Subject: A chocolate quadcopter for our visitor centre

Hello,

I run the workshop at a chocolate factory with a visitor centre. For our open days we want a radio-controlled quadcopter whose frame and legs look like solid chocolate. We need one this year. My own team will build, fly and look after it.

Visitors will handle it and knock on it. The brown parts must be solid right through, weigh within 15% of the same shapes in real chocolate, and look melted together at their joints. Between flights it stands in a lit glass case that reaches 45 °C. The case is 650 mm square and 330 mm high inside, and the aircraft goes in with its propellers on, in any position.

It flies outdoors in dry weather with no payload. We want 42 N of full thrust, at least six minutes of hovering per charge, and no more than 2.5 kg at take-off. It should hold its position when the pilot lets go of the sticks, and land by itself if the radio signal drops or the battery runs low. The pilot stands behind it and must see a status light from there. Landings will be rough: allow for three times its weight, all on one side.

It has to use what we own: 11.1 V, 3,300 mAh lithium packs, 124 x 36 x 26 mm and about 260 g each, with XT60 plugs, and a five-channel 2.4 GHz transmitter. We change packs between flights, without taking anything else apart.

Please keep materials, bought parts and outside work under €1,500. We have a general machine shop with plastics, sheet-metal, printing and moulding equipment, and can order from electronics firms, model shops and the usual subcontractors.

Regards,
Workshop manager

The designer's answer:

**1. What the aircraft has to lift and survive**

I budget 2.05 kg, or 20.1 N. Four rotors share the 42 N, so each gives 10.5 N at full thrust and 5.0 N in hover. A landing at three times the weight is 60 N on one side, at worst all on one leg. I add half of that sideways for friction.

**2. Chocolate in looks, PVC in fact**

Real chocolate melts at about 34 °C, so a 45 °C case rules it out. The substitute must be solid and of similar density. Timber and polyethylene are too light. Acetal has the weight but can't be solvent-cemented. Brown rigid PVC is about 1.4 g/cm³ against 1.3 for chocolate, 8% heavier, and its cement fuses the joints.

A cast resin frame would need a mould for one piece. I cut the cross from plate instead, which serves the cost limit. Two lapped bars would waste less plate, but would put a visible joint where the arms bend most.

**3. Ten-inch propellers, because of the glass case**

The motors sit on a 430 mm diagonal, 304 mm apart along each side. With 254 mm propellers the swept width is 558 mm, and neighbouring tips pass 50 mm apart. Twelve-inch propellers with 40 mm between tips would need 345 + 305 = 650 mm and touch the glass. Eight-inch ones need about a quarter more power for the same lift, which cuts the hover to about five minutes.

Each propeller sits on an adapter bolted to a bought 2216 outrunner of 1,000 rpm/V:

- Full thrust takes an estimated 0.18 N m at 9,000 rpm. At 9.55 mN m/A that is 19 A, within the 25 A speed controller.
- Hover takes 9,000 x √(5.0/10.5) = 6,200 rpm and 0.086 N m. The motor is rated at 0.14 N m, so full thrust is for short bursts.
- There is no reducer. Thrust passes through a clip and washer into the lower 4 x 9 x 4 mm ball bearing.
- Clockwise rotors have left-hand studs, so drag tightens every spinner.

**4. Arms sized by what is buried in them**

Each motor stands on four steel spacers on a 35 mm circle. Turned 45° to the arm, they lie 12.4 mm either side of its centre line. Below its rounded top edge, a 38 mm arm then leaves at least 3.2 mm of PVC beside each 6.4 mm socket. In line with the arm, two sockets would break through its sides. The 14 mm depth gives 9 mm of socket and a 5 mm floor. A depth of 18 mm would add 0.2 kg and cut the hover to about 5.5 minutes.

Full thrust acts 165 mm from the hub, so bending is 10.5 x 165 / 1,170 mm³ = 1.5 N/mm². Through a leg, a rough landing puts up to (60 x 52 + 30 x 99) / 1,170 = 5.2 N/mm² there, or 6.1 if it lands on a skid's end. PVC carries about 50. Strength doesn't govern; weight and shake do (decision 8).

**5. Heat kept off the plastic**

PVC softens near 75 °C, and motors can run hotter. An aluminium cross plate holds each motor 24 mm above the arm. It is cut away between its limbs, so air reaches the motor's windows. The spacers are stainless, which conducts about a tenth as much heat as aluminium. Speed controllers lie on 10 mm of foam under a tape band. The rear left one sits 22 mm further out, on an extension lead.

**6. Legs that look melted on**

Four 16 mm posts drop from the arms to two 196 mm skids, 144 mm apart. Turned collars and beads imitate melt at the joints. In the rough landing one post may take all 60 N, and 30 N sideways. At the upper tenon that is 30 N x 92 mm / 95 mm³ = 29 N/mm², against about 50 for PVC. A landing on a skid's end multiplies it by 170/144, to 34. A notch factor of 1.5 at the tenon's sharp root would use up the rest. A 12 mm tenon would bring the 34 down to 20, so the posts need that and a rounded root before release.

The pack hangs on foam under the hub in two releasable ties, 56 mm above the floor. It slides fore and aft for balance. A turn of masking tape holds its balance plug flat to its side. Left loose, the plug would dangle about 8 mm above the floor, where a rough landing could crush it and short the cells.

**7. Current below, compass above**

The hub carries a stack: a power board on 10 mm spacers, which leave room for the ties beneath, then a deck 15 mm above it. The board splits the supply into four keyed XT30 sockets, one facing each arm. It is to carry a 100 A main fuse and a 3 A fuse for the 5 V power unit, neither of them in the model yet. Pulling the XT60 plug isolates everything.

At 76 A, the supply contacts 7.2 mm apart make a field of about 0.2 x 76 x 0.0072 / r² µT, with r in metres. At 50 mm that is 44 µT, as strong as the Earth's. At 160 mm it is 4 µT. So the satellite and compass disc goes on a carbon mast, which still fits under the 330 mm lid.

The status lamp sits on a foam wedge at the tail, facing 45° down and aft.

**8. Shake at hover**

I estimate that an arm 18 mm deep, with its motor, would swing and twist at about 105 Hz. Hover is 6,200 rpm, or 103 Hz. At 14 mm the arm has (14/18)³ = 0.47 of that stiffness and carries nearly the same mass, which puts it near 105 x √0.47 = 72 Hz. The rotors pass that at 4,300 rpm, before lift-off. Arms 60 mm wide would add about 0.3 kg, cut the hover to about five minutes and bring the resonance back towards hover speed. I keep the width and reduce the shake:

- The motors are bought balanced.
- A ring centres each propeller within 0.01 mm.
- The flight controller stands on four pads of 0.6 N/mm. With about 31 g on them it bounces at 44 Hz and receives roughly a fifth of the shake at hover.

**Making**

- Frame: milled from PVC plate, from both sides.
- Posts: turned from PVC rod. Skids: sawn rod with turned ends and milled seats.
- Spacers: turned from 5.5 mm stainless hexagon.
- Cross plates: laser-cut from 2 mm aluminium, tumbled and anodised.
- Deck: routed from 2 mm phenolic laminate.
- Mast foot and head: turned aluminium.
- Pads and wedge: cut from foam.
- Power board: ordered as four layers of 3 oz copper.
- Bought: motors, propellers with their fittings, speed controllers, flight controller, power unit, receiver, disc, lamp, mast rod, plugs and screws.

**Cables**

- The main pair climbs behind the hub to the XT60 plug.
- Slack in three of the supply pairs lets their XT30 plugs be drawn; the fourth has its extension.
- Three phase leads per motor join at 3.5 mm round plugs.
- The disc's cable winds down the mast to a keyed plug.

**Assembly and service**

1. Cement the posts into the frame and the skids onto the posts.
2. Bed the motor and board spacers in acrylic adhesive and let it cure.
3. Screw each motor to its cross plate, then the plate to its spacers.
4. Tape the balance plug to the side of the pack. Fit the battery pad, pack, ties, wedge and lamp.
5. Solder the power board on the bench and fit it under the deck spacers.
6. Fit the arm foam, speed controllers and tape bands.
7. Build up the deck, screw it down and plug in its leads.
8. Fit the mast, turn the disc's arrow to the nose and tighten the set screw.
9. Join the phase plugs, plug in the battery to check each motor's direction, and unplug it.
10. Fit the propellers, and plug in the battery last.

To change a pack, pull the XT60 plug and release two ties. Tape down the fresh pack's balance plug before it goes in.

**Check against the brief**

- Solid, like chocolate in weight: met, 8% heavier against 15% allowed.
- Melted look: met in shape by the collars and beads.
- Handling: lifted by one motor, the arm carries 20.1 x 165 / 1,170 = 2.8 N/mm², against about 50. The spacer sockets await their pull test. The pack comes out first.
- 45 °C case: met by the PVC, which softens near 75 °C. Tape, foam and adhesives are to be tested, and the lithium pack is stored elsewhere.
- Case size: met with the skids parallel to the glass, 558 mm square swept and 289 mm high. Turned 45° it spans 684 mm and won't fit, so I must ask whether that is wanted.
- 2.5 kg: met. Pieces and wiring add up to about 2.0 kg, inside the 2.05 kg budget.
- 42 N thrust: to be tested.
- Six minutes: not shown, with little to spare. At 80% drive efficiency hover at 2.05 kg draws 26 A, and 80% of the pack lasts 6.1 minutes. Current goes with weight to the power 1.5, so 2.0 kg hovers for 6.1 x (2.05/2.0)^1.5 = 6.3 minutes, to be timed in flight because the 80% efficiency is a guess. At 76% it would be 6.0, so the drive is to be measured on the bench first.
- Position hold and automatic landing: functions of the bought controller, to be tested.
- Status light from behind: it faces the pilot in flight, but its brightness in daylight isn't shown. On the ground the pilot looks down at a lamp that faces down, so both are to be tested before release.
- Rough landing: frame met at 6.1 N/mm² and skids at 60 x 26 / 170 = 9, against about 50; posts not until their tenons are changed; cemented joints to be tested. The 9 mm spacer sockets are shallow and need a pull test.
- Existing packs: met in size and plug. A fresh one must give 88 A, or 27C, and the workshop has to tell me their rating. Transmitter: to be asked about and tested, since the five-channel receiver must use the same radio protocol.
- Pack change: met.
- €1,500: not costed, and to be priced before ordering. Bought rotor units, stock plate and bar, and no moulds serve it.

Weak spots: the arm's resonance is only estimated. At 72 Hz it would be clear of hover, but a higher one may have come down to hover speed with the thinner arm. Both have to be measured on an arm with its motor, and nobody flies it near visitors until hover is clear of them. At full thrust the XT30 and XT60 plugs exceed their continuous ratings of 15 and 60 A, though not their peak ratings. How long they can stand that has to be worked out, and full thrust limited to it. The balance plug is out of harm's way only if it is taped up again at every change of pack. That stays open until each pack has a fixed holder.

design.py (build123d, millimetres) builds the pieces and their assembly, and ends with product, the parts list, where each made piece names the folder of its shop programs. Its other words: bodies: what moves as one, the first standing still; joins: how the copies of a body hold; joints: a tree, each at 0 in the pose drawn; cables: drawn only; order: each copy with the way it comes from, and how far; show: about six seconds of the product at work; in_place: wound, tied or threaded where it sits; yearly: how many are made in a year; spec: the ratings, loads, sizes and flows of such a product; drives: what moves each axis; balances: it walks, flies, swims or balances. Part 1 of 2:

FILE: design.py
"""A one-off X quadcopter. The skids run along Y and the nose is -Y."""

import math
from functools import cache

from build123d import *


UP = (Align.CENTER, Align.CENTER, Align.MIN)
DOWN = (Align.CENTER, Align.CENTER, Align.MAX)
M2, M3, M5 = 2, 3, 5
M2_CLEAR, M3_CLEAR, M3_CLOSE = 2.4, 3.4, 3.2
PITCH = {M2: 0.4, M3: 0.5, M5: 0.8}
DRILL_PAST = 1.3  # a tap drill runs this far past a blind thread
LEAD_IN = 0.3
FILM = 0.02  # gap for bonding compound
BOND = 0.1  # play of a cemented tenon

ARM_ANGLES = (225, 315, 45, 135)  # rotors 1 to 4
MOTOR_R = 215
ARM_L, ARM_W, FRAME_T = 237, 38, 14
HUB_FLATS = 98
TIP_R, ROOT_R, UNDER_R, TOP_R = 11, 10, 5, 3
FRAME_Z = 92
FRAME_TOP = FRAME_Z + FRAME_T

ROD_D, SKID_L, SKID_END_R = 16, 196, 2
POST_XY = 72
SEAT_D, SEAT_Z = 16.2, 4  # flat seat of a post, above the skid's axis
SKID_SOCKET_D, SKID_SOCKET_H = 8, 6
FRAME_SOCKET_D, FRAME_SOCKET_H = 10, 8
TENON_SHORT = 0.5
COLLAR_D, COLLAR_H, COLLAR_R = 25, 1.5, 4
BEAD_D, BEAD_R, BEAD_RIM, BEAD_SLOPE = 20, 1, 2, 25  # bead of melt where a post meets its skid
POST_Z = ROD_D / 2 + SEAT_Z
POST_L = FRAME_Z - POST_Z

# M3 hexagon spacers. The feet of those on the frame are buried in it, and two grooves key each against pull
SPACER_AF, SPACER_THREAD = 5.5, 6
FOOT_L, FOOT_SOCKET_D, FOOT_CHAMFER = 9, 6.4, 0.8
KEY_D, KEY_W, KEY_ZS = 4.5, 2, (-7, -3.5)
MOTOR_SPACER_H, DECK_SPACER_H = 22, 15
BOARD_SPACER_H = 10
SPACER_STUD, RELIEF_L, RELIEF_DEPTH = 6, 1.5, 0.4

# The plate is cut away between its limbs, so that the motor's windows stay open
PLATE_T, PLATE_PCD, PLATE_LIMB_W, PLATE_HUB_D, PLATE_ROOT_R, PLATE_BORE = 2, 35, 8, 15, 1.5, 8.5
PLATE_Z = FRAME_TOP + MOTOR_SPACER_H
MOTOR_Z = PLATE_Z + PLATE_T
PLATE_TURN = 45  # the plate's limbs against the arm
MOTOR_HOLES = [(9.5, 0), (0, 8), (-9.5, 0), (0, -8)]  # standard 16 x 19 M3 motor pattern

# Bought outrunner 2216, 12 slots, 14 magnets
MOTOR_D, BASE_T, BASE_CHAMFER = 28, 6, 1.5
BEARING_ID, BEARING_OD, BEARING_W = 4, 9, 4  # 684 ZZ
TUBE_D, TUBE_BORE, STEP_D = 11, 8, 13
STATOR_D, STATOR_H, STATOR_Z, SLOTS = 22, 16, 9, 12
YOKE_D, TOOTH_W, SHOE_T, SLOT_OPENING = 13.4, 1.8, 0.8, 1.4
COIL_IN, COIL_OUT, COIL_OVER = 7, 9.8, 1.8
TUBE_TOP = STATOR_Z + STATOR_H
WINDOW_R, WINDOW_W, WINDOW_ARC, WINDOW_ANGLES = 9.8, 3.6, 22, (45, 225, 315)
LEAD_ANGLE, LEAD_SLOT_W, LEAD_SLOT_R, LEAD_SLOT_CORNER = 135, 6.8, 7.2, 2
LEAD_Z, GROMMET_R, GROMMET_L, GROMMET_H, GROMMET_WALL = 3.8, 11.5, 5, 3.8, 0.5
MAGNETS, MAGNET_T, MAGNET_ARC, AIR_GAP = 14, 1.6, 22, 0.3
RING_ID = STATOR_D + 2 * (AIR_GAP + MAGNET_T)
RING_Z, CAP_Z, CAP_TOP = 6.8, 27.6, 32
CAP_TOP_D, CAP_RIM_H, CAP_SKIRT_ID, CAP_WEB_Z = 20, 1.4, 24.2, 28
CAP_HUB_D, CAP_HUB_Z = 9, 25.6
COMB_H = 2.5  # teeth on the cap's skirt set the pitch of the magnets
VENT_R, VENT_W, VENT_ARC, VENT_ANGLES = 10.6, 2.6, 55, (45, 135, 225, 315)  # in the cone, outside the adapter's flange
WASHER_D, WASHER_BORE, WASHER_T = 5.6, 4.1, 0.5
CLIP_GROOVE_D, CLIP_T, CLIP_GROOVE_W = 3.2, 0.6, 0.65  # DIN 6799 3.2
END_PLAY = 0.2
CLIP_Z = -(END_PLAY + WASHER_T + CLIP_T)
SHAFT_D, SHAFT_LOW, SHAFT_TOP = BEARING_ID - 0.01, -3, CAP_TOP + 1.5  # 4 g6; its upper end centres the adapter

# Bought bolt-on adapter with an M5 stud, left-hand on the clockwise rotors so that drag tightens every spinner
ADAPTER_D, ADAPTER_T, ADAPTER_PCD, PILOT_D, PILOT_H = 18.5, 4, 12.5, 4, 2
CBORE_D, CBORE_H = 4.2, 2.2
STUD_L, STUD_PLAIN, STUD_CHAMFER = 14.5, 4.5, 0.6  # M5 propeller seat
PROP_D, PROP_PITCH, PROP_HUB_D, PROP_HUB_H = 254, 114, 13, 7
RECESS_D, RECESS_H = 8, 3
CENTRING_PRESS, CENTRING_PLAY, CENTRING_H = 0.02, 0.02, RECESS_H - 0.3  # tight in the propeller, sliding on the stud
BLADE = [(4, 7, 4.6, 12), (14, 11, 3.6, 27), (28, 20, 2.6, 29), (48, 28, 2.2, None), (70, 29, 1.9, None),
         (92, 25, 1.6, None), (110, 19, 1.3, None), (122, 12, 1, None), (PROP_D / 2, 5, 0.8, None)]  # radius, chord, thickness, angle at the root
PROP_ANGLES = (208, 322, 248, 290)
PROP_Z = CAP_TOP + ADAPTER_T
PROP_WASHER_T = 1
SPINNER_D, SPINNER_H, SPINNER_TIP_D, SPINNER_RIM = 11, 13, 4, 3
SPINNER_TIP_R = 1.5
SPINNER_THREAD, TOMMY_D, TOMMY_Z = 7.7, 2.5, 9.6

# Speed controllers; places are radii along the arm
ESC_L, ESC_W, ESC_H, ESC_EDGE_R, SLEEVE_T = 45, 24, 11, 2, 0.5
SLEEVE_MOUTH, ESC_BOARD_L = (20.5, 9.6), 43  # the sleeve shrinks in round the ends of the board
PAD_T = 10
ESC_AT, BAND_AT = (94, 94, 116, 94), (81, 81, 130, 81)
ESC_Z = FRAME_TOP + PAD_T
BAND_W, BAND_T = 15, 0.3
PCB_T, CAN_D, CAN_L = 1.6, 8, 9
BULLET_D, BULLET_L, BULLET_TAIL_D, BULLET_TAIL = 6.5, 24, 3.6, 3
BRANCH_PLUG = (20, 13, 8)
BRANCH_PLUG_AT, BRANCH_PLUG_Z = 69, FRAME_TOP + 15

PACK_W, PACK_L, PACK_H, PACK_R, WRAP_T = 36, 124, 26, 3, 0.5
PACK_Z = FRAME_Z - PAD_T - PACK_H
PACK_MOUTH, END_PAD_T = (27, 18), 0.5  # the wrap shrinks to an oval over the front end pad
CELLS, TAB_ROOM = 3, 7
PACK_PAD_L = 86
TIE_W, TIE_T, TIE_Y = 3.6, 1.1, 15  # each loop is 251 round; its tail is tucked under it and not drawn

# Power board and deck stand in one stack on the hub
STACK_X, STACK_Y = 14, 37
STACK_HOLES = [(a * STACK_X, b * STACK_Y) for a in (1, -1) for b in (1, -1)]
BOARD_Z = FRAME_TOP + BOARD_SPACER_H
BOARD_X, BOARD_Y, BOARD_END_X, BOARD_CORNER = 33, 42, 19, 54  # the corners are cut square to the arms, at x + y = BOARD_CORNER
BOARD_QUARTER = [(BOARD_X, BOARD_CORNER - BOARD_X), (BOARD_END_X, BOARD_CORNER - BOARD_END_X), (BOARD_END_X, BOARD_Y)]
BOARD_HALF = [(x, -y) for x, y in reversed(BOARD_QUARTER)] + BOARD_QUARTER
# One XT30PW-F socket faces each arm, with its shoulder on the board's edge
XT30_W, XT30_H, XT30_BODY, XT30_NOSE, XT30_WALL, XT30_PLUG_L = 10, 5.2, 4, 6, 0.6, 11
XT30_PITCH, XT30_BACK, XT30_PIN, XT30_HOLE = 5, 8, 1.6, 1.9
XT30_R = BOARD_CORNER / math.sqrt(2)
XH_W, XH_H, XH_PITCH, XH_HOLE, XH_BACK, XH_FRONT, XH_X = 7.4, 6.1, 2.5, 1, 2.3, 9.2, -23.5  # JST S2B-XH-A
XH_PINS = [(XH_X, s * XH_PITCH / 2) for s in (1, -1)]
XT60_W, XT60_H, XT60_L, XT60_PITCH, XT60_HOLE, XT60_Y = 16, 8.4, 17, 7.2, 2.7, 30  # XT60PW
DECK_T = 2
DECK_Z = BOARD_Z + PCB_T + DECK_SPACER_H
DECK_TOP = DECK_Z + DECK_T
DECK_HALF = [(18, -42), (24, -30), (24, -4), (34, 2), (34, 34), (18, 42)]
SHEET_R = 4

TAPE_T, CASE_WALL, OUTLET = 1, 1, 3.4
CONTROLLER, CONTROLLER_AT = (46, 33, 19), (0, -15)
DAMPER, DAMPER_PITCH = (10, 10, 5), (32, 20)  # on four soft pads the controller bounces at about 45 Hz, under half the hover speed
RECEIVER, RECEIVER_AT, RECEIVER_TAPE = (21, 30, 10), (-22, 18), (19, 22)
POWER_UNIT, POWER_UNIT_AT = (40, 28, 10), (0, -18)
PH_W, PH_H, PH_DEPTH, PH_OUT, PH_WALL, PH_Y = 9.8, 4.5, 5, 9, 0.7, -7  # JST-PH, 4 pins, for the GPS cable
# The lamp sits on a foam wedge on the tail of the hub, and shines down and aft past the battery
LAMP, LENS_D, LAMP_TILT = (24, 21, 7), 12, 45
LAMP_TURN = 45  # on its wedge, so that a plug reaches the set-up port between the arm and the battery leads
WEDGE_W, WEDGE_H, WEDGE_FOOT = 20, FRAME_T - UNDER_R - TOP_R, 4
WEDGE_RUN = WEDGE_H * math.tan(math.radians(LAMP_TILT))
PIN_PITCH, PIN_D, PIN_L = 2.54, 0.7, 6  # three-pin servo plugs
PLUG, CONTACT_GRIP = (8, 2.4, 14), 0.04
INPUT_X, OUTPUT_X, CONTROLLER_PORTS, RECEIVER_PORTS, PORT_DEPTH = -16, 6, 6, 5, 6

MAST_Y, MAST_D, MAST_L = 14, 4, 135
MAST_FOOT_D, MAST_FOOT_T, MAST_FOOT_H, MAST_FOOT_HUB, MAST_FOOT_PITCH = 22, 4, 16, 12, 16
MAST_SOCKET = 10
# The mast turns in its foot until the arrow on the disc points at the nose, and a set screw clamps it there
SET_SCREW_L, SET_SCREW_Z = 5, MAST_FOOT_H - MAST_SOCKET / 2
MAST_HEAD_D, MAST_HEAD_T, MAST_HEAD_H, MAST_HEAD_HUB = 34, 2, 12, 8
MAST_Z = DECK_TOP + MAST_FOOT_H - MAST_SOCKET
HEAD_TOP = MAST_Z + MAST_L - MAST_SOCKET + MAST_HEAD_H
DISC_D, DISC_H, DISC_OUTLET, DISC_OUTLET_D = 50, 10, (20, -5), 4.4
DISC_RIM_H, DISC_RIM_PLAY = 1.6, 0.3  # a rim under the disc centres it on the head
ARROW_W, ARROW_L, ARROW_H, ARROW_TIP = 8, 10, 0.5, 17
DISC_Z = HEAD_TOP + TAPE_T
BALANCE_PLUG, BALANCE_RIDGE, BALANCE_Y = (12, 8, 5), 0.6, 51  # taped to the side of the pack, behind the battery pad


def polar(radius, angle):
    return radius * math.cos(math.radians(angle)), radius * math.sin(math.radians(angle))


def mirrored(half):
    """A closed outline from its right half."""
    return half + [(-x, y) for x, y in reversed(half)]


SPACER_HOLES = [polar(PLATE_PCD / 2, 90 * k) for k in range(4)]
ADAPTER_HOLES = [polar(ADAPTER_PCD / 2, 90 * k) for k in range(4)]
MOTOR_AXES = [polar(MOTOR_R, a) for a in ARM_ANGLES]
FOOT_HOLES = [(x + u, y + v) for x, y in MOTOR_AXES for u, v in SPACER_HOLES] + STACK_HOLES
POSTS = [(a * POST_XY, b * POST_XY) for a in (1, -1) for b in (1, -1)]
MAST_HOLES = [(s * MAST_FOOT_PITCH / 2, 0) for s in (1, -1)]
ARMS = [Rot(0, 0, a) for a in ARM_ANGLES]
XT30_PINS = [[tuple((arm * Pos(XT30_R - XT30_BACK, s * XT30_PITCH / 2)).position)[:2] for s in (1, -1)] for arm in ARMS]  # minus, plus


def turned(profile):
    """Adds the solid of revolution of a (radius, z) outline to the part being built."""
    with BuildSketch(Plane.XZ) as section:
        Polygon(*profile, align=None)
    revolve(section.sketch, axis=Axis.Z)


def tapped(d, depth):
    """Cuts a blind thread and its tap drill's run-out, down from the current locations."""
    Cylinder(d / 2, depth, align=DOWN, mode=Mode.SUBTRACT)
    Cylinder((d - PITCH[d]) / 2, depth + DRILL_PAST, align=DOWN, mode=Mode.SUBTRACT)


def sleeve(outer, bore, height):
    with BuildPart() as part:
        Cylinder(outer / 2, height, align=UP)
        Cylinder(bore / 2, height, align=UP, mode=Mode.SUBTRACT)
    return part.part


def arc_slots(radius, width, arc, angles):
    """Cooling slots round the Z axis."""
    with BuildSketch() as slots:
        for angle in angles:
            with BuildLine(mode=Mode.PRIVATE):
                middle = CenterArc((0, 0), radius, angle - arc / 2, arc)
            SlotArc(middle, width)
    return slots.sketch


def band_section(corners, grow):
    """The outline of a taut band round (x, y, radius) corners, listed anticlockwise."""
    normals = []
    for (x0, y0, r0), (x1, y1, r1) in zip(corners, corners[1:] + corners[:1]):
        normals.append(math.degrees(math.atan2(y1 - y0, x1 - x0) - math.acos((r0 - r1) / math.hypot(x1 - x0, y1 - y0))))

    def on(k, angle):
        x, y, r = corners[k % len(corners)]
        return Vector(x, y) + Vector(polar(r + grow, angle))

    with BuildLine() as outline:
        for k, angle in enumerate(normals):
            before = normals[k - 1]
            ThreePointArc(on(k, before), on(k, before + (angle - before) % 360 / 2), on(k, angle))
            Line(on(k, angle), on(k + 1, angle))
    return Face(outline.wire())


def band(corners, thickness, width, plane):
    outer, inner = band_section(corners, thickness), band_section(corners, 0)
    return Solid.extrude(plane.offset(-width / 2) * Face(outer.outer_wire(), [inner.outer_wire()]), plane.z_dir * width)


# ---------------------------------------------------------------- frame and gear

@cache
def frame_outline():
    with BuildSketch() as plan:
        for angle in (45, -45):
            RectangleRounded(2 * ARM_L, ARM_W, TIP_R, rotation=angle)
        web = (HUB_FLATS - ARM_W * math.sqrt(2)) / 2
        Polygon(*mirrored([(web, -HUB_FLATS / 2), (HUB_FLATS / 2, -web), (HUB_FLATS / 2, web), (web, HUB_FLATS / 2)]), align=None)
        fillet([v for v in plan.vertices() if Vector(v).length < HUB_FLATS], ROOT_R)
    return plan.sketch


@cache
def make_frame():
    plan = frame_outline()
    with BuildPart() as frame:
        extrude(plan, FRAME_T)
        fillet(frame.edges().group_by(Axis.Z)[0], UNDER_R)
        fillet(frame.edges().group_by(Axis.Z)[-1], TOP_R)
        with Locations(*POSTS):
            Cylinder(FRAME_SOCKET_D / 2, FRAME_SOCKET_H, align=UP, mode=Mode.SUBTRACT)
        with Locations(*[(x, y, FRAME_T) for x, y in FOOT_HOLES]):
            CounterSinkHole(FOOT_SOCKET_D / 2, FOOT_SOCKET_D / 2 + LEAD_IN, FOOT_L, 90)
    return frame.part


BEAD_Z = ROD_D / 2 - SEAT_Z + BOND
BEAD_TOP = BEAD_Z + BEAD_RIM + (BEAD_D - ROD_D) / 2 / math.tan(math.radians(BEAD_SLOPE))


@cache
def make_post():
    low, high = SKID_SOCKET_H - TENON_SHORT, FRAME_SOCKET_H - TENON_SHORT
    with BuildPart() as post:
        Cylinder(ROD_D / 2, POST_L, align=UP)
        with Locations((0, 0, POST_L)):
            Cylinder(COLLAR_D / 2, COLLAR_H, align=DOWN)
        fillet(post.edges().filter_by(GeomType.CIRCLE).group_by(Axis.Z)[1].sort_by(SortBy.RADIUS)[0], COLLAR_R)
        turned([(0, BEAD_Z), (BEAD_D / 2, BEAD_Z), (BEAD_D / 2, BEAD_Z + BEAD_RIM), (ROD_D / 2, BEAD_TOP), (0, BEAD_TOP)])
        fillet(post.edges().filter_by(GeomType.CIRCLE).group_by(Axis.Z)[1].sort_by(SortBy.RADIUS)[-1], BEAD_R)
        chamfer(post.edges().group_by(Axis.Z)[0], 1)
        Cylinder((SKID_SOCKET_D - BOND) / 2, low, align=DOWN)
        with Locations((0, 0, POST_L)):
            Cylinder((FRAME_SOCKET_D - BOND) / 2, high, align=UP)
        chamfer(post.edges().group_by(Axis.Z)[0] + post.edges().group_by(Axis.Z)[-1], 0.5)
    return post.part


@cache
def make_skid():
    with BuildPart() as skid:
        Cylinder(ROD_D / 2, SKID_L, rotation=(0, 90, 0))
        fillet(skid.edges().filter_by(GeomType.CIRCLE), SKID_END_R)
        with Locations((POST_XY, 0, SEAT_Z), (-POST_XY, 0, SEAT_Z)):
            Cylinder(SEAT_D / 2, ROD_D, align=UP, mode=Mode.SUBTRACT)
            Cylinder(SKID_SOCKET_D / 2, SKID_SOCKET_H, align=DOWN, mode=Mode.SUBTRACT)
    return skid.part


SPACER_CORNER = SPACER_AF / 2 / math.cos(math.pi / 6)
STUD_ROOT = M3 / 2 - RELIEF_DEPTH
# The stud of a deck spacer, from its tip to the shoulder at z = 0, with lead-in and relief
STUD_OUTLINE = [(STUD_ROOT, -SPACER_STUD), (M3 / 2, RELIEF_DEPTH - SPACER_STUD), (M3 / 2, -RELIEF_L), (STUD_ROOT, -RELIEF_L), (STUD_ROOT, 0)]


def hexagon_bar(low, high):
    with BuildPart() as part:
        with BuildSketch(Plane.XY.offset(low)):
            RegularPolygon(SPACER_CORNER, 6)
        extrude(amount=high - low)
        with Locations((0, 0, high)):
            tapped(M3, SPACER_THREAD)
    return part.part


def buried_spacer(height):
    """A spacer that stands that high above the frame's top at z = 0."""
    bar = hexagon_bar(-FOOT_L, height)
    grooves = [sleeve(2 * SPACER_AF, KEY_D, KEY_W).moved(Pos(0, 0, z)) for z in KEY_ZS]
    with BuildPart() as part:
        add(bar)
        add(grooves, mode=Mode.SUBTRACT)
        with BuildSketch(Plane.XZ) as lead_in:
            Polygon((SPACER_CORNER - FOOT_CHAMFER, -FOOT_L), (SPACER_CORNER + FOOT_CHAMFER, -FOOT_L), (SPACER_CORNER + FOOT_CHAMFER, 2 * FOOT_CHAMFER - FOOT_L), align=None)
        revolve(lead_in.sketch, axis=Axis.Z, mode=Mode.SUBTRACT)
    return part.part


@cache
def make_motor_spacer():
    return buried_spacer(MOTOR_SPACER_H)


@cache
def make_board_spacer():
    return buried_spacer(BOARD_SPACER_H)


@cache
def make_deck_spacer():
    bar = hexagon_bar(0, DECK_SPACER_H)
    with BuildPart() as part:
        add(bar)
        turned([(0, -SPACER_STUD), *STUD_OUTLINE, (0, 0)])
    return part.part


# ---------------------------------------------------------------- rotor drive

@cache
def make_cross_plate():
    with BuildPart() as plate:
        with BuildSketch() as plan:
            for angle in (0, 90):
                SlotCenterToCenter(PLATE_PCD, PLATE_LIMB_W, rotation=angle)
            Circle(PLATE_HUB_D / 2)
            fillet([v for v in plan.vertices() if abs(Vector(v).length - PLATE_HUB_D / 2) < 0.01], PLATE_ROOT_R)
            Circle(PLATE_BORE / 2, mode=Mode.SUBTRACT)
            with Locations(*MOTOR_HOLES, *SPACER_HOLES):
                Circle(M3_CLEAR / 2, mode=Mode.SUBTRACT)
        extrude(amount=PLATE_T)
    return plate.part


BASE_OUTSIDE = [(MOTOR_D / 2 - BASE_CHAMFER, 0), (MOTOR_D / 2, BASE_CHAMFER), (MOTOR_D / 2, BASE_T), (STEP_D / 2, BASE_T), (STEP_D / 2, STATOR_Z),
                (TUBE_D / 2 - FILM, STATOR_Z), (TUBE_D / 2 - FILM, TUBE_TOP - LEAD_IN), (TUBE_D / 2 - FILM - LEAD_IN, TUBE_TOP)]
BEARING_SEAT_R = BEARING_OD / 2
BASE_INSIDE = [(BEARING_SEAT_R + LEAD_IN, TUBE_TOP), (BEARING_SEAT_R, TUBE_TOP - LEAD_IN), (BEARING_SEAT_R, TUBE_TOP - BEARING_W), (TUBE_BORE / 2, TUBE_TOP - BEARING_W),
               (TUBE_BORE / 2, BEARING_W), (BEARING_SEAT_R, BEARING_W), (BEARING_SEAT_R, LEAD_IN), (BEARING_SEAT_R + LEAD_IN, 0)]


@cache
def make_motor_base():
    windows = arc_slots(WINDOW_R, WINDOW_W, WINDOW_ARC, WINDOW_ANGLES)
    with BuildPart() as base:
        turned(BASE_OUTSIDE + BASE_INSIDE)
        with BuildSketch():
            add(windows)
            with Locations(polar(LEAD_SLOT_R + MOTOR_D / 4, LEAD_ANGLE)):
                RectangleRounded(MOTOR_D / 2, LEAD_SLOT_W, LEAD_SLOT_CORNER, rotation=LEAD_ANGLE)
            with Locations(*MOTOR_HOLES):
                Circle(M3 / 2)
        extrude(amount=BASE_T, mode=Mode.SUBTRACT)
    return base.part


@cache
def make_lead_grommet():
    with BuildPart() as grommet:
        with BuildSketch(Plane.YZ):
            RectangleRounded(LEAD_SLOT_W, GROMMET_H, 2 * GROMMET_WALL)
            offset(amount=-GROMMET_WALL, mode=Mode.SUBTRACT)
        extrude(amount=GROMMET_L)
    return grommet.part


@cache
def make_stator_core():
    with BuildPart() as core:
        with BuildSketch():
            Circle(STATOR_D / 2)
            Circle(STATOR_D / 2 - SHOE_T, mode=Mode.SUBTRACT)
            with PolarLocations(STATOR_D / 2, SLOTS, 180 / SLOTS):
                Rectangle(4 * SHOE_T, SLOT_OPENING, mode=Mode.SUBTRACT)
            Circle(YOKE_D / 2)
            with PolarLocations((STATOR_D + YOKE_D - 2 * SHOE_T) / 4, SLOTS):
                Rectangle((STATOR_D - YOKE_D) / 2, TOOTH_W)
            Circle(TUBE_D / 2, mode=Mode.SUBTRACT)
        extrude(amount=STATOR_H)
    return core.part


@cache
def make_stator_winding():
    """Twelve coils, linked by their cross-over wires under the core."""
    half = lambda r: r * math.tan(math.pi / SLOTS) - 0.15
    with BuildPart() as coil:
        with BuildSketch(Plane.XY.offset(-COIL_OVER)):
            Polygon((COIL_IN, -half(COIL_IN)), (COIL_OUT, -half(COIL_OUT)), (COIL_OUT, half(COIL_OUT)), (COIL_IN, half(COIL_IN)), align=None)
        extrude(amount=STATOR_H + 2 * COIL_OVER)
        chamfer([e for e in coil.edges() if COIL_IN + 1 < e.center().X < COIL_OUT - 1], 0.8)
        Box(STATOR_D, TOOTH_W, STATOR_H, align=UP, mode=Mode.SUBTRACT)
    with BuildPart() as winding:
        with BuildSketch(Plane.XY.offset(-COIL_OVER + 0.2)):
            Circle(COIL_IN + 1.5)
            Circle(COIL_IN + 0.5, mode=Mode.SUBTRACT)
        extrude(amount=1)
        with PolarLocations(0, SLOTS):
            add(coil.part)
    return winding.part


@cache
def make_bearing_outer():
    return sleeve(BEARING_OD, 6, BEARING_W)


@cache
def make_bearing_inner():
    return sleeve(WASHER_D, BEARING_ID, BEARING_W)


SPIGOT_R = RING_ID / 2 - FILM
CAP_OUTSIDE = [(SPIGOT_R - LEAD_IN, TUBE_TOP), (SPIGOT_R, TUBE_TOP + LEAD_IN), (SPIGOT_R, CAP_Z), (MOTOR_D / 2, CAP_Z), (MOTOR_D / 2, CAP_Z + CAP_RIM_H), (CAP_TOP_D / 2, CAP_TOP)]
CAP_INSIDE = [(SHAFT_D / 2, CAP_TOP), (SHAFT_D / 2, TUBE_TOP), (WASHER_D / 2, TUBE_TOP), (WASHER_D / 2, CAP_HUB_Z),
              (CAP_HUB_D / 2, CAP_HUB_Z), (CAP_HUB_D / 2, CAP_WEB_Z), (CAP_SKIRT_ID / 2, CAP_WEB_Z), (CAP_SKIRT_ID / 2, TUBE_TOP)]


@cache
def make_bell_cap():
    vents = arc_slots(VENT_R, VENT_W, VENT_ARC, VENT_ANGLES)
    with BuildPart() as tooth:
        with BuildSketch(Plane.XZ):
            with Locations((CAP_SKIRT_ID / 2, TUBE_TOP)):
                Rectangle(SPIGOT_R - LEAD_IN - CAP_SKIRT_ID / 2, COMB_H, align=(Align.MIN, Align.MAX))
        revolve(axis=Axis.Z, revolution_arc=360 / MAGNETS - MAGNET_ARC)
    with BuildPart() as cap:
        turned(CAP_OUTSIDE + CAP_INSIDE)
        with PolarLocations(0, MAGNETS, MAGNET_ARC):
            add(tooth.part)
        extrude(vents, CAP_TOP, dir=(0, 0, 1), mode=Mode.SUBTRACT)
        with Locations(*[(x, y, CAP_TOP) for x, y in ADAPTER_HOLES]):
            Hole(M2 / 2)
    return cap.part


@cache
def make_flux_ring():
    with BuildPart() as ring:
        add(sleeve(MOTOR_D, RING_ID, CAP_Z - RING_Z))
        chamfer(ring.edges().filter_by(GeomType.CIRCLE).group_by(SortBy.RADIUS)[0], LEAD_IN)
    return ring.part


@cache
def make_magnet():
    with BuildPart() as magnet:
        with BuildSketch(Plane.XZ):
            with Locations((RING_ID / 2 - FILM, 0)):
                Rectangle(MAGNET_T, STATOR_H, align=(Align.MAX, Align.MIN))
        revolve(axis=Axis.Z, revolution_arc=MAGNET_ARC)
    return magnet.part


@cache
def make_shaft():
    groove = sleeve(2 * SHAFT_D, CLIP_GROOVE_D, CLIP_GROOVE_W)
    with BuildPart() as shaft:
        with Locations((0, 0, SHAFT_LOW)):
            Cylinder(SHAFT_D / 2, SHAFT_TOP - SHAFT_LOW, align=UP)
        chamfer(shaft.edges().filter_by(GeomType.CIRCLE), LEAD_IN)
        with Locations((0, 0, CLIP_Z)):
            add(groove, mode=Mode.SUBTRACT)
    return shaft.part


@cache
def make_thrust_washer():
    return sleeve(WASHER_D, WASHER_BORE, WASHER_T)


@cache
def make_clip():
    with BuildPart() as clip:
        add(sleeve(7, CLIP_GROOVE_D, CLIP_T))
        with BuildSketch():
            Polygon((0, -1.35), (4, -1.35), (4, 1.35), (0, 1.35), align=None)
        extrude(amount=CLIP_T, mode=Mode.SUBTRACT)
    return clip.part


ADAPTER_TOP = ADAPTER_T + STUD_L


@cache
def make_prop_adapter():
    with BuildPart() as adapter:
        Cylinder(ADAPTER_D / 2, ADAPTER_T, align=UP)
        Cylinder(M5 / 2, ADAPTER_TOP, align=UP)
        chamfer(adapter.edges().group_by(Axis.Z)[-1], STUD_CHAMFER)
        Cylinder(PILOT_D / 2, PILOT_H, align=UP, mode=Mode.SUBTRACT)
        with Locations(*[(x, y, ADAPTER_T) for x, y in ADAPTER_HOLES]):
            CounterBoreHole(M2_CLEAR / 2, CBORE_D / 2, CBORE_H)
    return adapter.part


@cache
def make_centring_ring():
    blank = sleeve(RECESS_D + CENTRING_PRESS, M5 + CENTRING_PLAY, CENTRING_H)
    with BuildPart() as ring:
        add(blank)
        chamfer(ring.edges().filter_by(GeomType.CIRCLE), LEAD_IN)
    return ring.part


def blade_section(radius, chord, thickness, angle):
    angle = angle or math.degrees(math.atan(PROP_PITCH / (2 * math.pi * radius)))
    camber = 0.04 * chord * (radius > PROP_HUB_D)
    with BuildLine() as foil:
        nose, tail = (0.42 * chord, 0), (-0.58 * chord, 0)
        Spline(tail, (-0.2 * chord, 0.8 * camber + 0.38 * thickness), (0.15 * chord, camber + thickness / 2), (0.36 * chord, 0.4 * camber + 0.3 * thickness), nose)
        Spline(nose, (0.36 * chord, 0.4 * camber - 0.3 * thickness), (0.15 * chord, camber - thickness / 2), (-0.2 * chord, 0.8 * camber - 0.38 * thickness), tail)
    return Plane.YZ.offset(radius) * Pos(0, PROP_HUB_H / 2) * Rot(0, 0, angle) * Face(foil.wire())


@cache
def make_propeller_ccw():
    sections = [blade_section(*row) for row in BLADE]
    with BuildPart() as blade:
        loft(sections)
    with BuildPart() as propeller:
        Cylinder(PROP_HUB_D / 2, PROP_HUB_H, align=UP)
        with PolarLocations(0, 2):
            add(blade.part)
        Cylinder((M5 + 1) / 2, PROP_HUB_H, align=UP, mode=Mode.SUBTRACT)
        Cylinder(RECESS_D / 2, RECESS_H, align=UP, mode=Mode.SUBTRACT)
    return propeller.part


@cache
def make_propeller_cw():
    other_hand = make_propeller_ccw()
    with BuildPart() as propeller:
        mirror(other_hand, Plane.XZ)
    return propeller.part


SPINNER_OUTSIDE = [(SPINNER_D / 2, 0), (SPINNER_D / 2, SPINNER_RIM), (SPINNER_TIP_D / 2, SPINNER_H)]


@cache
def make_spinner():
    with BuildPart() as spinner:
        turned([(0, 0), *SPINNER_OUTSIDE, (0, SPINNER_H)])
        fillet(spinner.edges().group_by(Axis.Z)[-1], SPINNER_TIP_R)
        with Locations(Rot(180, 0, 0)):
            tapped(M5, SPINNER_THREAD)
        with Locations((0, 0, TOMMY_Z)):
            Cylinder(TOMMY_D / 2, SPINNER_D, rotation=(0, 90, 0), mode=Mode.SUBTRACT)
    return spinner.part


# ---------------------------------------------------------------- screws

@cache
def make_screw(thread, length, head_d, head_h, dome, key=None):
    """A screw with a hexagon socket of size key, or else a cross recess."""
    with BuildPart() as screw:
        Cylinder(head_d / 2, head_h, align=UP)
        fillet(screw.edges().group_by(Axis.Z)[-1], dome)
        Cylinder(thread / 2, length, align=DOWN)
        chamfer(screw.edges().group_by(Axis.Z)[0], 0.12 * thread)
        with BuildSketch(Plane.XY.offset(head_h)):
            if key:
                RegularPolygon(key / 2, 6, major_radius=False)
            else:
                Rectangle(thread, 0.7)
                Rectangle(0.7, thread)
        extrude(amount=-0.6 * head_h, mode=Mode.SUBTRACT)
    return screw.part


def make_pan_screw():
    return make_screw(M3, 6, 5.6, 2.4, 1.2)


def make_motor_screw():
    return make_screw(M3, 8, 5.7, 1.65, 1.4, 2)


def make_adapter_screw():
    return make_screw(M2, 5, 3.8, 2, 0.2, 1.5)


@cache
def make_set_screw():
    with BuildPart() as screw:
        Cylinder(M3 / 2, SET_SCREW_L, align=DOWN)
        chamfer(screw.edges().group_by(Axis.Z)[0], 0.12 * M3)
        with BuildSketch():
            RegularPolygon(M3 / 4, 6, major_radius=False)
        extrude(amount=-2, mode=Mode.SUBTRACT)
    return screw.part


@cache
def make_prop_washer():
    return sleeve(10, 5.3, PROP_WASHER_T)


# ---------------------------------------------------------------- speed controllers and battery

def pad(length, width, thickness, radius=2):
    with BuildPart() as part:
        with BuildSketch():
            RectangleRounded(length, width, radius)
        extrude(amount=thickness)
    return part.part


@cache
def make_arm_pad():
    return pad(ESC_L, ESC_W, PAD_T)


@cache
def make_battery_pad():
    return pad(PACK_W - 2 * PACK_R, PACK_PAD_L, PAD_T)


@cache
def make_esc_sleeve():
    with BuildPart() as part:
        with BuildSketch(Plane.YZ):
            with Locations((0, ESC_H / 2)):
                RectangleRounded(ESC_W, ESC_H, ESC_EDGE_R)
                RectangleRounded(*SLEEVE_MOUTH, ESC_EDGE_R - SLEEVE_T, mode=Mode.SUBTRACT)
        extrude(amount=ESC_L / 2, both=True)
        with BuildSketch(Plane.YZ):
            with Locations((0, ESC_H / 2)):
                RectangleRounded(ESC_W - 2 * SLEEVE_T, ESC_H - 2 * SLEEVE_T, ESC_EDGE_R - SLEEVE_T)
        extrude(amount=ESC_BOARD_L / 2, both=True, mode=Mode.SUBTRACT)
    return part.part


ESC_BOARD_Z, FET_H, SPREADER_T = 3.5, 2.4, 3


@cache
def make_esc_board():
    """Six switches under a heat spreader on top, processor and regulator below"""
    with BuildPart() as board:
        with Locations((0, 0, ESC_BOARD_Z)):
            Box(ESC_BOARD_L, ESC_W - 2 * SLEEVE_T, PCB_T, align=UP)
        with Locations((2, 0, ESC_BOARD_Z + PCB_T)):
            with GridLocations(12, 7.5, 2, 3):
                Box(9, 6, FET_H, align=UP)
        with Locations((2, 0, ESC_BOARD_Z + PCB_T + FET_H)):
            Box(26, ESC_W - 4, SPREADER_T, align=UP)
        with Locations((6, 0, ESC_BOARD_Z), (-8, 5, ESC_BOARD_Z)):
            Box(8, 8, ESC_BOARD_Z - SLEEVE_T, align=DOWN)
    return board.part


@cache
def make_esc_capacitor():
    with BuildPart() as can:
        Cylinder(CAN_D / 2, CAN_L, align=UP)
        fillet(can.edges().filter_by(GeomType.CIRCLE), 0.6)
    return can.part


def frame_corners(half_width):
    return [(-half_width + TOP_R, FRAME_T - TOP_R, TOP_R), (-half_width + UNDER_R, UNDER_R, UNDER_R),
            (half_width - UNDER_R, UNDER_R, UNDER_R), (half_width - TOP_R, FRAME_T - TOP_R, TOP_R)]


@cache
def make_arm_band():
    top = FRAME_T + PAD_T + ESC_H - ESC_EDGE_R
    corners = frame_corners(ARM_W / 2) + [(s * (ESC_W / 2 - ESC_EDGE_R), top, ESC_EDGE_R) for s in (1, -1)]
    loop = band(corners, BAND_T, BAND_W, Plane.YZ)
    with BuildPart() as tape:
        add(loop)
    return tape.part


@cache
def make_battery_tie():
    hub, low = frame_corners(HUB_FLATS / 2), PACK_Z - FRAME_Z + PACK_R
    corners = hub[:2] + [(s * (PACK_W / 2 - PACK_R), low, PACK_R) for s in (-1, 1)] + hub[2:]
    loop = band(corners, TIE_T, TIE_W, Plane.XZ)
    with BuildPart() as tie:
        add(loop)
        with Locations((HUB_FLATS / 2, 0, FRAME_T / 2)):
            Box(4.5, TIE_W + 2, 6, align=(Align.MIN, Align.CENTER, Align.CENTER))
        with Locations((HUB_FLATS / 2 + 3.5, 0, FRAME_T / 2)):
            Box(1, TIE_W - 1, 6, align=UP)  # release lever
    return tie.part


CELL_T = (PACK_H - 2 * WRAP_T) / CELLS
CELL_L = PACK_L - 2 * WRAP_T - END_PAD_T - TAB_ROOM
PACK_WINDOW = (22, 16)


@cache
def make_battery_wrap():
    with BuildPart() as wrap:
        Box(PACK_W, PACK_L, PACK_H, align=UP)
        fillet(wrap.edges(), PACK_R)
        offset(amount=-WRAP_T, mode=Mode.SUBTRACT)
        with Locations((PACK_W / 2 - PACK_R - PACK_WINDOW[0] / 2, PACK_L / 2, PACK_H / 2)):
            Box(PACK_WINDOW[0], 4 * WRAP_T, PACK_WINDOW[1], mode=Mode.SUBTRACT)
        with BuildSketch(Plane.XZ.offset(PACK_L / 2)):
            with Locations((0, PACK_H / 2)):
                Ellipse(PACK_MOUTH[0] / 2, PACK_MOUTH[1] / 2)
        extrude(amount=-2 * WRAP_T, mode=Mode.SUBTRACT)
    return wrap.part


@cache
def make_battery_end_pad():
    return pad(PACK_W - 2 * PACK_R, PACK_H - 2 * PACK_R, END_PAD_T)


@cache
def make_battery_cells():
    with BuildPart() as cell:
        Box(PACK_W - 2 * WRAP_T, CELL_L, CELL_T, align=UP)
        fillet(cell.edges(), PACK_R - WRAP_T)
    with BuildPart() as stack:
        with Locations(*[(0, 0, k * CELL_T) for k in range(CELLS)]):
            add(cell.part)
    return stack.part


@cache
def make_battery_tabs():
    with BuildPart() as tabs:
        Box(PACK_W - 2 * PACK_R, TAB_ROOM - 1, PACK_H - 2 * PACK_R, align=(Align.CENTER, Align.MIN, Align.CENTER))
    return tabs.part


@cache
def make_bullet():
    with BuildPart() as bullet:
        Cylinder(BULLET_D / 2, BULLET_L, rotation=(0, 90, 0))
        chamfer(bullet.edges().filter_by(GeomType.CIRCLE), 1.2)
        Cylinder(BULLET_TAIL_D / 2, BULLET_L + 2 * BULLET_TAIL, rotation=(0, 90, 0))
    return bullet.part


def plug_body(length, width, height):
    with BuildPart() as plug:
        Box(length, width, height)
        chamfer(plug.edges().filter_by(Axis.X), 0.8)
    return plug.part


@cache
def make_branch_plug():
    return plug_body(*BRANCH_PLUG)


@cache
def make_balance_plug():
    with BuildPart() as plug:
        Box(*BALANCE_PLUG)
        with Locations((0, 0, BALANCE_PLUG[2] / 2)):
            with GridLocations(7.5, 0, 2, 1):
                Box(0.8, BALANCE_PLUG[1], BALANCE_RIDGE, align=UP)
    return plug.part


@cache
def make_balance_tape():
    """One turn round the pack and the balance plug on its side"""
    side, high = PACK_W / 2 - PACK_R, PACK_H - PACK_R
    out, across = PACK_W / 2 + BALANCE_PLUG[2] + BALANCE_RIDGE - 1, BALANCE_PLUG[0] / 2 - BALANCE_RIDGE
    corners = [(-side, high, PACK_R), (-out, PACK_H / 2 + across, 1), (-out, PACK_H / 2 - across, 1),
               (-side, PACK_R, PACK_R), (side, PACK_R, PACK_R), (side, high, PACK_R)]
    loop = band(corners, BAND_T, BAND_W, Plane.XZ)
    with BuildPart() as tape:
        add(loop)
    return tape.part


XT60_MOUTH, XT60_GRIP = 8, 9


def keyed(width, height, shrink=0):
    """The outline of an XT connector: two bevelled corners let it in one way round only."""
    w, h, key = width / 2 - shrink, height / 2 - shrink, height / 4
    return [(-w, -h), (w - key, -h), (w, key - h), (w, h - key), (w - key, h), (-w, h)]


@cache
def make_battery_socket():
    with BuildPart() as socket:
        with BuildSketch(Plane.XZ):
            Polygon(*keyed(XT60_W, XT60_H), align=None)
        extrude(amount=-XT60_L)
        with BuildSketch(Plane.XZ.offset(-XT60_L)):
            Polygon(*keyed(XT60_W, XT60_H, 1), align=None)
        extrude(amount=XT60_MOUTH, mode=Mode.SUBTRACT)
    return socket.part


@cache
def make_battery_plug():
    with BuildPart() as plug:
        with BuildSketch(Plane.XZ):
            Polygon(*keyed(XT60_W, XT60_H), align=None)
        extrude(amount=-XT60_GRIP)
        with BuildSketch(Plane.XZ):
            Polygon(*keyed(XT60_W, XT60_H, 1 - CONTACT_GRIP / 2), align=None)
        extrude(amount=XT60_MOUTH)
    return plug.part


@cache
def make_esc_socket():
    with BuildPart() as socket:
        with BuildSketch(Plane.YZ):
            Polygon(*keyed(XT30_W, XT30_H), align=None)
        extrude(amount=-XT30_BODY)
        with BuildSketch(Plane.YZ):
            Polygon(*keyed(XT30_W, XT30_H, XT30_WALL), align=None)
        extrude(amount=XT30_NOSE)
        with Locations(*[(-XT30_BACK, s * XT30_PITCH / 2, 0) for s in (1, -1)]):
            Cylinder(XT30_PIN / 2, XT30_H / 2 + PCB_T + 1, align=DOWN)
            with Locations((-XT30_PIN, 0, 0)):
                Box(XT30_BACK, XT30_PIN, XT30_PIN, align=(Align.MIN, Align.CENTER, Align.CENTER))
    return socket.part


@cache
def make_esc_plug():
    with BuildPart() as plug:
        with BuildSketch(Plane.YZ):
            Polygon(*keyed(XT30_W, XT30_H), align=None)
        extrude(amount=XT30_PLUG_L)
        with BuildSketch(Plane.YZ):
            Polygon(*keyed(XT30_W, XT30_H, XT30_WALL + CONTACT_GRIP / 2), align=None)
        extrude(amount=XT30_NOSE + LEAD_IN, mode=Mode.SUBTRACT)
    return plug.part


XH_MOUTH, XH_GRIP, XH_WALL = 5.3, 2.5, 0.7


@cache
def make_supply_socket():
    with BuildPart() as socket:
        Box(XH_BACK + XH_FRONT, XH_W, XH_H, align=(Align.MIN, Align.CENTER, Align.CENTER))
        Box(XH_MOUTH, XH_W - 2 * XH_WALL, XH_H - 2 * XH_WALL, align=(Align.MIN, Align.CENTER, Align.CENTER), mode=Mode.SUBTRACT)
    return socket.part


@cache
def make_supply_plug():
    with BuildPart() as plug:
        Box(XH_GRIP, XH_W, XH_H - XH_WALL, align=(Align.MAX, Align.CENTER, Align.CENTER))
        Box(XH_MOUTH, XH_W - 2 * XH_WALL + CONTACT_GRIP, XH_H - 2 * XH_WALL + CONTACT_GRIP, align=(Align.MIN, Align.CENTER, Align.CENTER))
    return plug.part


# ---------------------------------------------------------------- boards, deck and mast

@cache
def make_power_board():
    with BuildPart() as board:
        with BuildSketch():
            Polygon(*mirrored(BOARD_HALF), align=None)
            with Locations(*STACK_HOLES):
                Circle(M3_CLOSE / 2, mode=Mode.SUBTRACT)
            with Locations(*[p for pair in XT30_PINS for p in pair]):
                Circle(XT30_HOLE / 2, mode=Mode.SUBTRACT)
            with Locations(*XH_PINS):
                Circle(XH_HOLE / 2, mode=Mode.SUBTRACT)
            with Locations((XT60_PITCH / 2, XT60_Y), (-XT60_PITCH / 2, XT60_Y)):
                Circle(XT60_HOLE / 2, mode=Mode.SUBTRACT)
        extrude(amount=PCB_T)
    return board.part


DECK_HOLES = STACK_HOLES + [(x, y + MAST_Y) for x, y in MAST_HOLES]


@cache
def make_deck():
    with BuildPart() as deck:
        with BuildSketch() as plan:
            Polygon(*mirrored(DECK_HALF), align=None)
            fillet(plan.vertices(), SHEET_R)
            with Locations(*DECK_HOLES):
                Circle(M3_CLEAR / 2, mode=Mode.SUBTRACT)
        extrude(amount=DECK_T)
    return deck.part


def ports(x, count):
    return [(x, (k - (count - 1) / 2) * PIN_PITCH) for k in range(count)]


CONTROLLER_ROWS = [(INPUT_X, CONTROLLER_PORTS), (OUTPUT_X, CONTROLLER_PORTS)]
RECEIVER_ROWS = [(0, RECEIVER_PORTS)]
# supply plus and minus, 5 V, data bus
POWER_OUTLETS = [*((x, -POWER_UNIT[1] / 2) for x in (-3.6, 3.6)), (-POWER_UNIT[0] / 2, 6), (POWER_UNIT[0] / 2, 3)]
PH_PORT = Pos(POWER_UNIT[0] / 2 - CASE_WALL, PH_Y, CASE_WALL + PCB_T + PH_WALL + PH_H / 2)  # mouth of the GPS socket


def case(size, rows=(), outlets=()):
    """The hollow case of a bought unit, with a window over each row of pins and outlets (x, y) for leads."""
    length, width, height = size
    with BuildPart() as part:
        add(pad(length, width, height, 3))
        chamfer(part.edges().group_by(Axis.Z)[-1], 0.6)
        with BuildSketch(Plane.XY.offset(CASE_WALL)):
            RectangleRounded(length - 2 * CASE_WALL, width - 2 * CASE_WALL, 2)
        extrude(amount=height - 2 * CASE_WALL, mode=Mode.SUBTRACT)
        for x, count in rows:
            with Locations((x, 0, height)):
                Box(PLUG[0] + 0.6, count * PIN_PITCH + 0.6, 2 * CASE_WALL, mode=Mode.SUBTRACT)
        for x, y in outlets:
            with Locations((x, y, height / 2)):
                Box(OUTLET, OUTLET, OUTLET, mode=Mode.SUBTRACT)
    return part.part


def unit_board(size, chips, rows=()):
    """The board in such a case, with its chips (x, y, side, height) and pin headers"""
    length, width, height = size
    top = CASE_WALL + PCB_T
    with BuildPart() as part:
        with BuildSketch(Plane.XY.offset(CASE_WALL)):
            RectangleRounded(length - 2 * CASE_WALL, width - 2 * CASE_WALL, 2)
        extrude(amount=PCB_T)
        for x, y, side, high in chips:
            with Locations((x, y, top)):
                Box(side, side, high, align=UP)
        for x, count in rows:
            with Locations((x, 0, top)):
                Box(PLUG[0], count * PIN_PITCH, height - PORT_DEPTH - top, align=UP)
            with Locations((x, 0, height - PORT_DEPTH)):
                with GridLocations(PIN_PITCH, PIN_PITCH, 3, count):
                    Box(PIN_D, PIN_D, PIN_L, align=UP)
    return part.part


def inside(size, x, y, depth):
    """The point that deep inside the outlet at x, y."""
    return (x - math.copysign(depth, x), y) if abs(x) == size[0] / 2 else (x, y - math.copysign(depth, y))


def terminal(size, x, y):
    return *inside(size, x, y, CASE_WALL + 0.2 + OUTLET / 2), OUTLET, OUTLET + 0.6


@cache
def make_controller_case():
    return case(CONTROLLER, CONTROLLER_ROWS)


@cache
def make_controller_board():
    return unit_board(CONTROLLER, [(-5, -7, 12, 1.6), (-5, 7, 12, 10), (16, 8, 5, 2.5), (16, -8, 5, 1.2)], CONTROLLER_ROWS)  # processor, inertial block, barometer, memory


@cache
def make_receiver_case():
    return case(RECEIVER, RECEIVER_ROWS, [(0, RECEIVER[1] / 2)])


@cache
def make_receiver_board():
    return unit_board(RECEIVER, [(-5.5, 10.5, 5, 1), (4, -10.5, 5, 1), terminal(RECEIVER, 0, RECEIVER[1] / 2)], RECEIVER_ROWS)


@cache
def make_power_unit_case():
    shell = case(POWER_UNIT, outlets=POWER_OUTLETS)
    with BuildPart() as part:
        add(shell)
        with Locations(PH_PORT):
            Box(4 * CASE_WALL, PH_W + 2 * LEAD_IN, PH_H + 2 * LEAD_IN, mode=Mode.SUBTRACT)
    return part.part


@cache
def make_power_unit_board():
    board = unit_board(POWER_UNIT, [(-7, 2, 12, 5), (5, 6, 6, 1.6), (6, -4, 8, 5.5), *(terminal(POWER_UNIT, *spot) for spot in POWER_OUTLETS)])
    with BuildPart() as part:
        add(board)
        with Locations(PH_PORT):
            Box(PH_DEPTH + 2, PH_W + 2 * PH_WALL, PH_H + 2 * PH_WALL, align=(Align.MAX, Align.CENTER, Align.CENTER))
        with BuildSketch(Plane(PH_PORT.position, x_dir=(0, 1, 0), z_dir=(1, 0, 0))):
            Polygon(*keyed(PH_W, PH_H, CONTACT_GRIP / 2), align=None)
        extrude(amount=-PH_DEPTH, mode=Mode.SUBTRACT)
    return part.part


@cache
def make_gps_plug():
    with BuildPart() as plug:
        with BuildSketch(Plane.YZ.offset(-PH_DEPTH)):
            Polygon(*keyed(PH_W, PH_H), align=None)
        extrude(amount=PH_DEPTH + PH_OUT)
    return plug.part


@cache
def make_lamp():
    body = pad(*LAMP, 3)
    with BuildPart() as lamp:
        add(body)
        chamfer(lamp.edges().group_by(Axis.Z)[-1], 0.6)
        with Locations((-LAMP[0] / 2, 0, LAMP[2] / 2)):
            Box(5, 7, 2, align=(Align.MIN, Align.CENTER, Align.CENTER), mode=Mode.SUBTRACT)  # micro-USB set-up port
    return lamp.part


@cache
def make_lamp_lens():
    with BuildPart() as lens:
        Sphere(LENS_D / 2, arc_size1=0, align=UP)
    return lens.part


@cache
def make_lamp_wedge():
    with BuildPart() as wedge:
        with BuildSketch() as side:
            Polygon((0, 0), (WEDGE_FOOT, 0), (WEDGE_FOOT + WEDGE_RUN, WEDGE_H), (0, WEDGE_H), align=None)
            fillet(side.vertices().sort_by(Axis.X)[-1], 0.5)
        extrude(amount=WEDGE_W)
    return wedge.part


@cache
def make_servo_plug():
    with BuildPart() as plug:
        Box(*PLUG, align=UP)
        with GridLocations(PIN_PITCH, 0, 3, 1):
            Box(PIN_D - CONTACT_GRIP, PIN_D - CONTACT_GRIP, PIN_L + 1, align=UP, mode=Mode.SUBTRACT)
    return plug.part


@cache
def make_large_tape():
    return pad(POWER_UNIT[0] - 2, POWER_UNIT[1] - 2, TAPE_T)


@cache
def make_small_tape():
    return pad(*RECEIVER_TAPE, TAPE_T)


@cache
def make_round_tape():
    with BuildPart() as tape:
        Cylinder(MAST_HEAD_D / 2 - 1, TAPE_T, align=UP)
    return tape.part


@cache
def make_damper():
    return pad(*DAMPER, 1)


def mast_fitting(flange_d, flange_t, height, hub_d):
    with BuildPart() as part:
        Cylinder(flange_d / 2, flange_t, align=UP)
        Cylinder(hub_d / 2, height, align=UP)
        chamfer(part.edges().group_by(Axis.Z)[-1], 0.5)
        with Locations((0, 0, height)):
            CounterSinkHole((MAST_D + BOND) / 2, (MAST_D + BOND) / 2 + LEAD_IN, MAST_SOCKET, 90)
    return part.part


@cache
def make_mast_foot():
    fitting = mast_fitting(MAST_FOOT_D, MAST_FOOT_T, MAST_FOOT_H, MAST_FOOT_HUB)
    with BuildPart() as foot:
        add(fitting)
        with Locations(*MAST_HOLES):
            Cylinder(M3 / 2, MAST_FOOT_T, align=UP, mode=Mode.SUBTRACT)
        with Locations(Pos(0, 0, SET_SCREW_Z) * Rot(0, 90, 0)):
            Cylinder(M3 / 2, MAST_FOOT_HUB, align=UP, mode=Mode.SUBTRACT)
    return foot.part


@cache
def make_mast_head():
    return mast_fitting(MAST_HEAD_D, MAST_HEAD_T, MAST_HEAD_H, MAST_HEAD_HUB)


@cache
def make_mast():
    with BuildPart() as mast:
        Cylinder(MAST_D / 2, MAST_L, align=UP)
    return mast.part


@cache
def make_disc_case():
    rim = sleeve(MAST_HEAD_D + DISC_RIM_PLAY + 2 * CASE_WALL, MAST_HEAD_D + DISC_RIM_PLAY, DISC_RIM_H)
    with BuildPart() as disc:
        Cylinder(DISC_D / 2, DISC_H, align=UP)
        fillet(disc.edges().group_by(Axis.Z)[-1], 6)
        fillet(disc.edges().group_by(Axis.Z)[0], 2)
        offset(amount=-CASE_WALL, mode=Mode.SUBTRACT)
        with Locations(DISC_OUTLET):
            Cylinder(DISC_OUTLET_D / 2, 3 * CASE_WALL, mode=Mode.SUBTRACT)
        with Locations((0, 0, -DISC_RIM_H)):
            add(rim)
        with BuildSketch(Plane.XY.offset(DISC_H)):
            Polygon((0, -ARROW_TIP), (ARROW_W / 2, ARROW_L - ARROW_TIP), (-ARROW_W / 2, ARROW_L - ARROW_TIP), align=None)
        extrude(amount=ARROW_H)
    return disc.part


@cache
def make_disc_board():
    """Satellite patch antenna and compass chip"""
    with BuildPart() as board:
        Cylinder(DISC_D / 2 - 3, PCB_T, align=UP)
        with Locations((0, 0, PCB_T)):
            Box(25, 25, 4, align=UP)
        with Locations((0, -17, PCB_T)):
            Box(3, 3, 1, align=UP)
    return board.part


# ---------------------------------------------------------------- places

MOTORS = [arm * Pos(MOTOR_R, 0, MOTOR_Z) * Rot(0, 0, PLATE_TURN) for arm in ARMS]
PROPS = [Pos(x, y, MOTOR_Z + PROP_Z) * Rot(0, 0, a) for (x, y), a in zip(MOTOR_AXES, PROP_ANGLES)]
ESCS = [arm * Pos(r, 0, ESC_Z) for arm, r in zip(ARMS, ESC_AT)]
FLIP = Rot(180, 0, 0)
BEARING_ZS = (0, TUBE_TOP - BEARING_W)

PACK_FRONT = -PACK_L / 2 + WRAP_T + END_PAD_T
XT60_Z = BOARD_Z + PCB_T + XT60_H / 2
SUPPLY_PLACE = Pos(XH_X - XH_FRONT, 0, BOARD_Z + PCB_T + XH_H / 2)
ESC_SOCKETS = [arm * Pos(XT30_R, 0, BOARD_Z + PCB_T + XT30_H / 2) for arm in ARMS]
CONTROLLER_PLACE, RECEIVER_PLACE = Pos(*CONTROLLER_AT, DECK_TOP + DAMPER[2]), Pos(*RECEIVER_AT, DECK_TOP + TAPE_T)
DAMPERS = [CONTROLLER_PLACE * Pos(a * DAMPER_PITCH[0] / 2, b * DAMPER_PITCH[1] / 2, -DAMPER[2]) for a in (1, -1) for b in (1, -1)]
POWER_UNIT_PLACE = Pos(*POWER_UNIT_AT, DECK_Z - TAPE_T) * FLIP
GPS_PLUG_PLACE = POWER_UNIT_PLACE * PH_PORT
TAIL = Pos(0, HUB_FLATS / 2, FRAME_Z + UNDER_R)
LAMP_PLACE = TAIL * Pos(0, WEDGE_FOOT + WEDGE_RUN / 2, WEDGE_H / 2) * Rot(-90 - LAMP_TILT, 0, 0) * Rot(0, 0, LAMP_TURN)
BRANCH_PLUG_PLACE = ARMS[2] * Pos(BRANCH_PLUG_AT, 0, BRANCH_PLUG_Z)
BALANCE_PLACE = Location(Plane((-(PACK_W + BALANCE_PLUG[2]) / 2, BALANCE_Y, PACK_Z + PACK_H / 2), x_dir=(0, 0, -1), z_dir=(-1, 0, 0)))  # its leads leave aft


def plug_places(unit, size, x, count):
    return [unit * Pos(*p, size[2] - PORT_DEPTH) for p in ports(x, count)]


INPUTS = plug_places(CONTROLLER_PLACE, CONTROLLER, INPUT_X, CONTROLLER_PORTS)  # 5 V, then the five channels
OUTPUTS = plug_places(CONTROLLER_PLACE, CONTROLLER, OUTPUT_X, CONTROLLER_PORTS)  # four motors, lamp, data bus
CHANNELS = plug_places(RECEIVER_PLACE, RECEIVER, 0, RECEIVER_PORTS)

# The three phase plugs of each arm: sleeve, across the arm, height above the frame, slope
ARCHED = [("green", 0, 38, 12), ("black", -5, 25, 6), ("red", 5, 23, 6)]
PHASES = [ARCHED, [("green", -5, 35, 4), ("red", -8, 22, 4), ("black", 4, 22, 4)], [("red", 0, 27, 4), ("green", -5, 20, 0), ("black", 5, 19, 0)], ARCHED]
BULLETS = [[(colour, arm * Pos((r + ESC_L / 2 + MOTOR_R - MOTOR_D / 2) / 2, across, FRAME_TOP + high) * Rot(0, -slope, 0)) for colour, across, high, slope in phases]
           for arm, r, phases in zip(ARMS, ESC_AT, PHASES)]


def bullets(sleeve_colour):
    return [place for three in BULLETS for colour, place in three if colour == sleeve_colour]


# ---------------------------------------------------------------- wiring

BLACK, RED, WHITE = "black rubber", "#7a1410 rubber", "#d8d4c8 rubber"
PHASE_WIRE, ESC_WIRE, BRANCH_WIRE, MAIN_WIRE, SIGNAL_WIRE, THIN_WIRE, DISC_WIRE = 1.8, 2.3, 2.8, 4.2, 2.2, 1.2, 2.8


def at(place, x=0, y=0, z=0):
    return (place * Pos(x, y, z)).position


def lead(d, finish, *corners):
    """A cable along a line of corners, each rounded as widely as its neighbours allow."""
    points = [Vector(c) for c in corners]
    legs = [b - a for a, b in zip(points, points[1:])]
    ways = [leg.normalized() for leg in legs]
    turns = [0, *(math.tan(math.radians(a.get_angle(b)) / 2) + 1e-6 for a, b in zip(ways, ways[1:])), 0]
    stations = [(points[0], ways[0])]
    for k in range(1, len(legs)):
        reach = turns[k] * min(legs[k - 1].length / (turns[k - 1] + turns[k]), legs[k].length / (turns[k] + turns[k + 1]))
        stations += [(points[k] - ways[k - 1] * reach, ways[k - 1]), (points[k] + ways[k] * reach, ways[k])]
    stations.append((points[-1], ways[-1]))
    kept = [s for s, after in zip(stations, stations[1:]) if (s[0] - after[0]).length > 0.5] + stations[-1:]
    kept[0] = stations[0]
    return {"d": d, "finish": finish, "through": [["frame", [round(v, 2) for v in p], [round(v, 3) for v in way]] for p, way in kept]}


def into(plug, rise):
    """The last two corners of a lead that comes down into a signal plug."""
    return at(plug, z=PLUG[2] + rise), at(plug, z=PLUG[2])
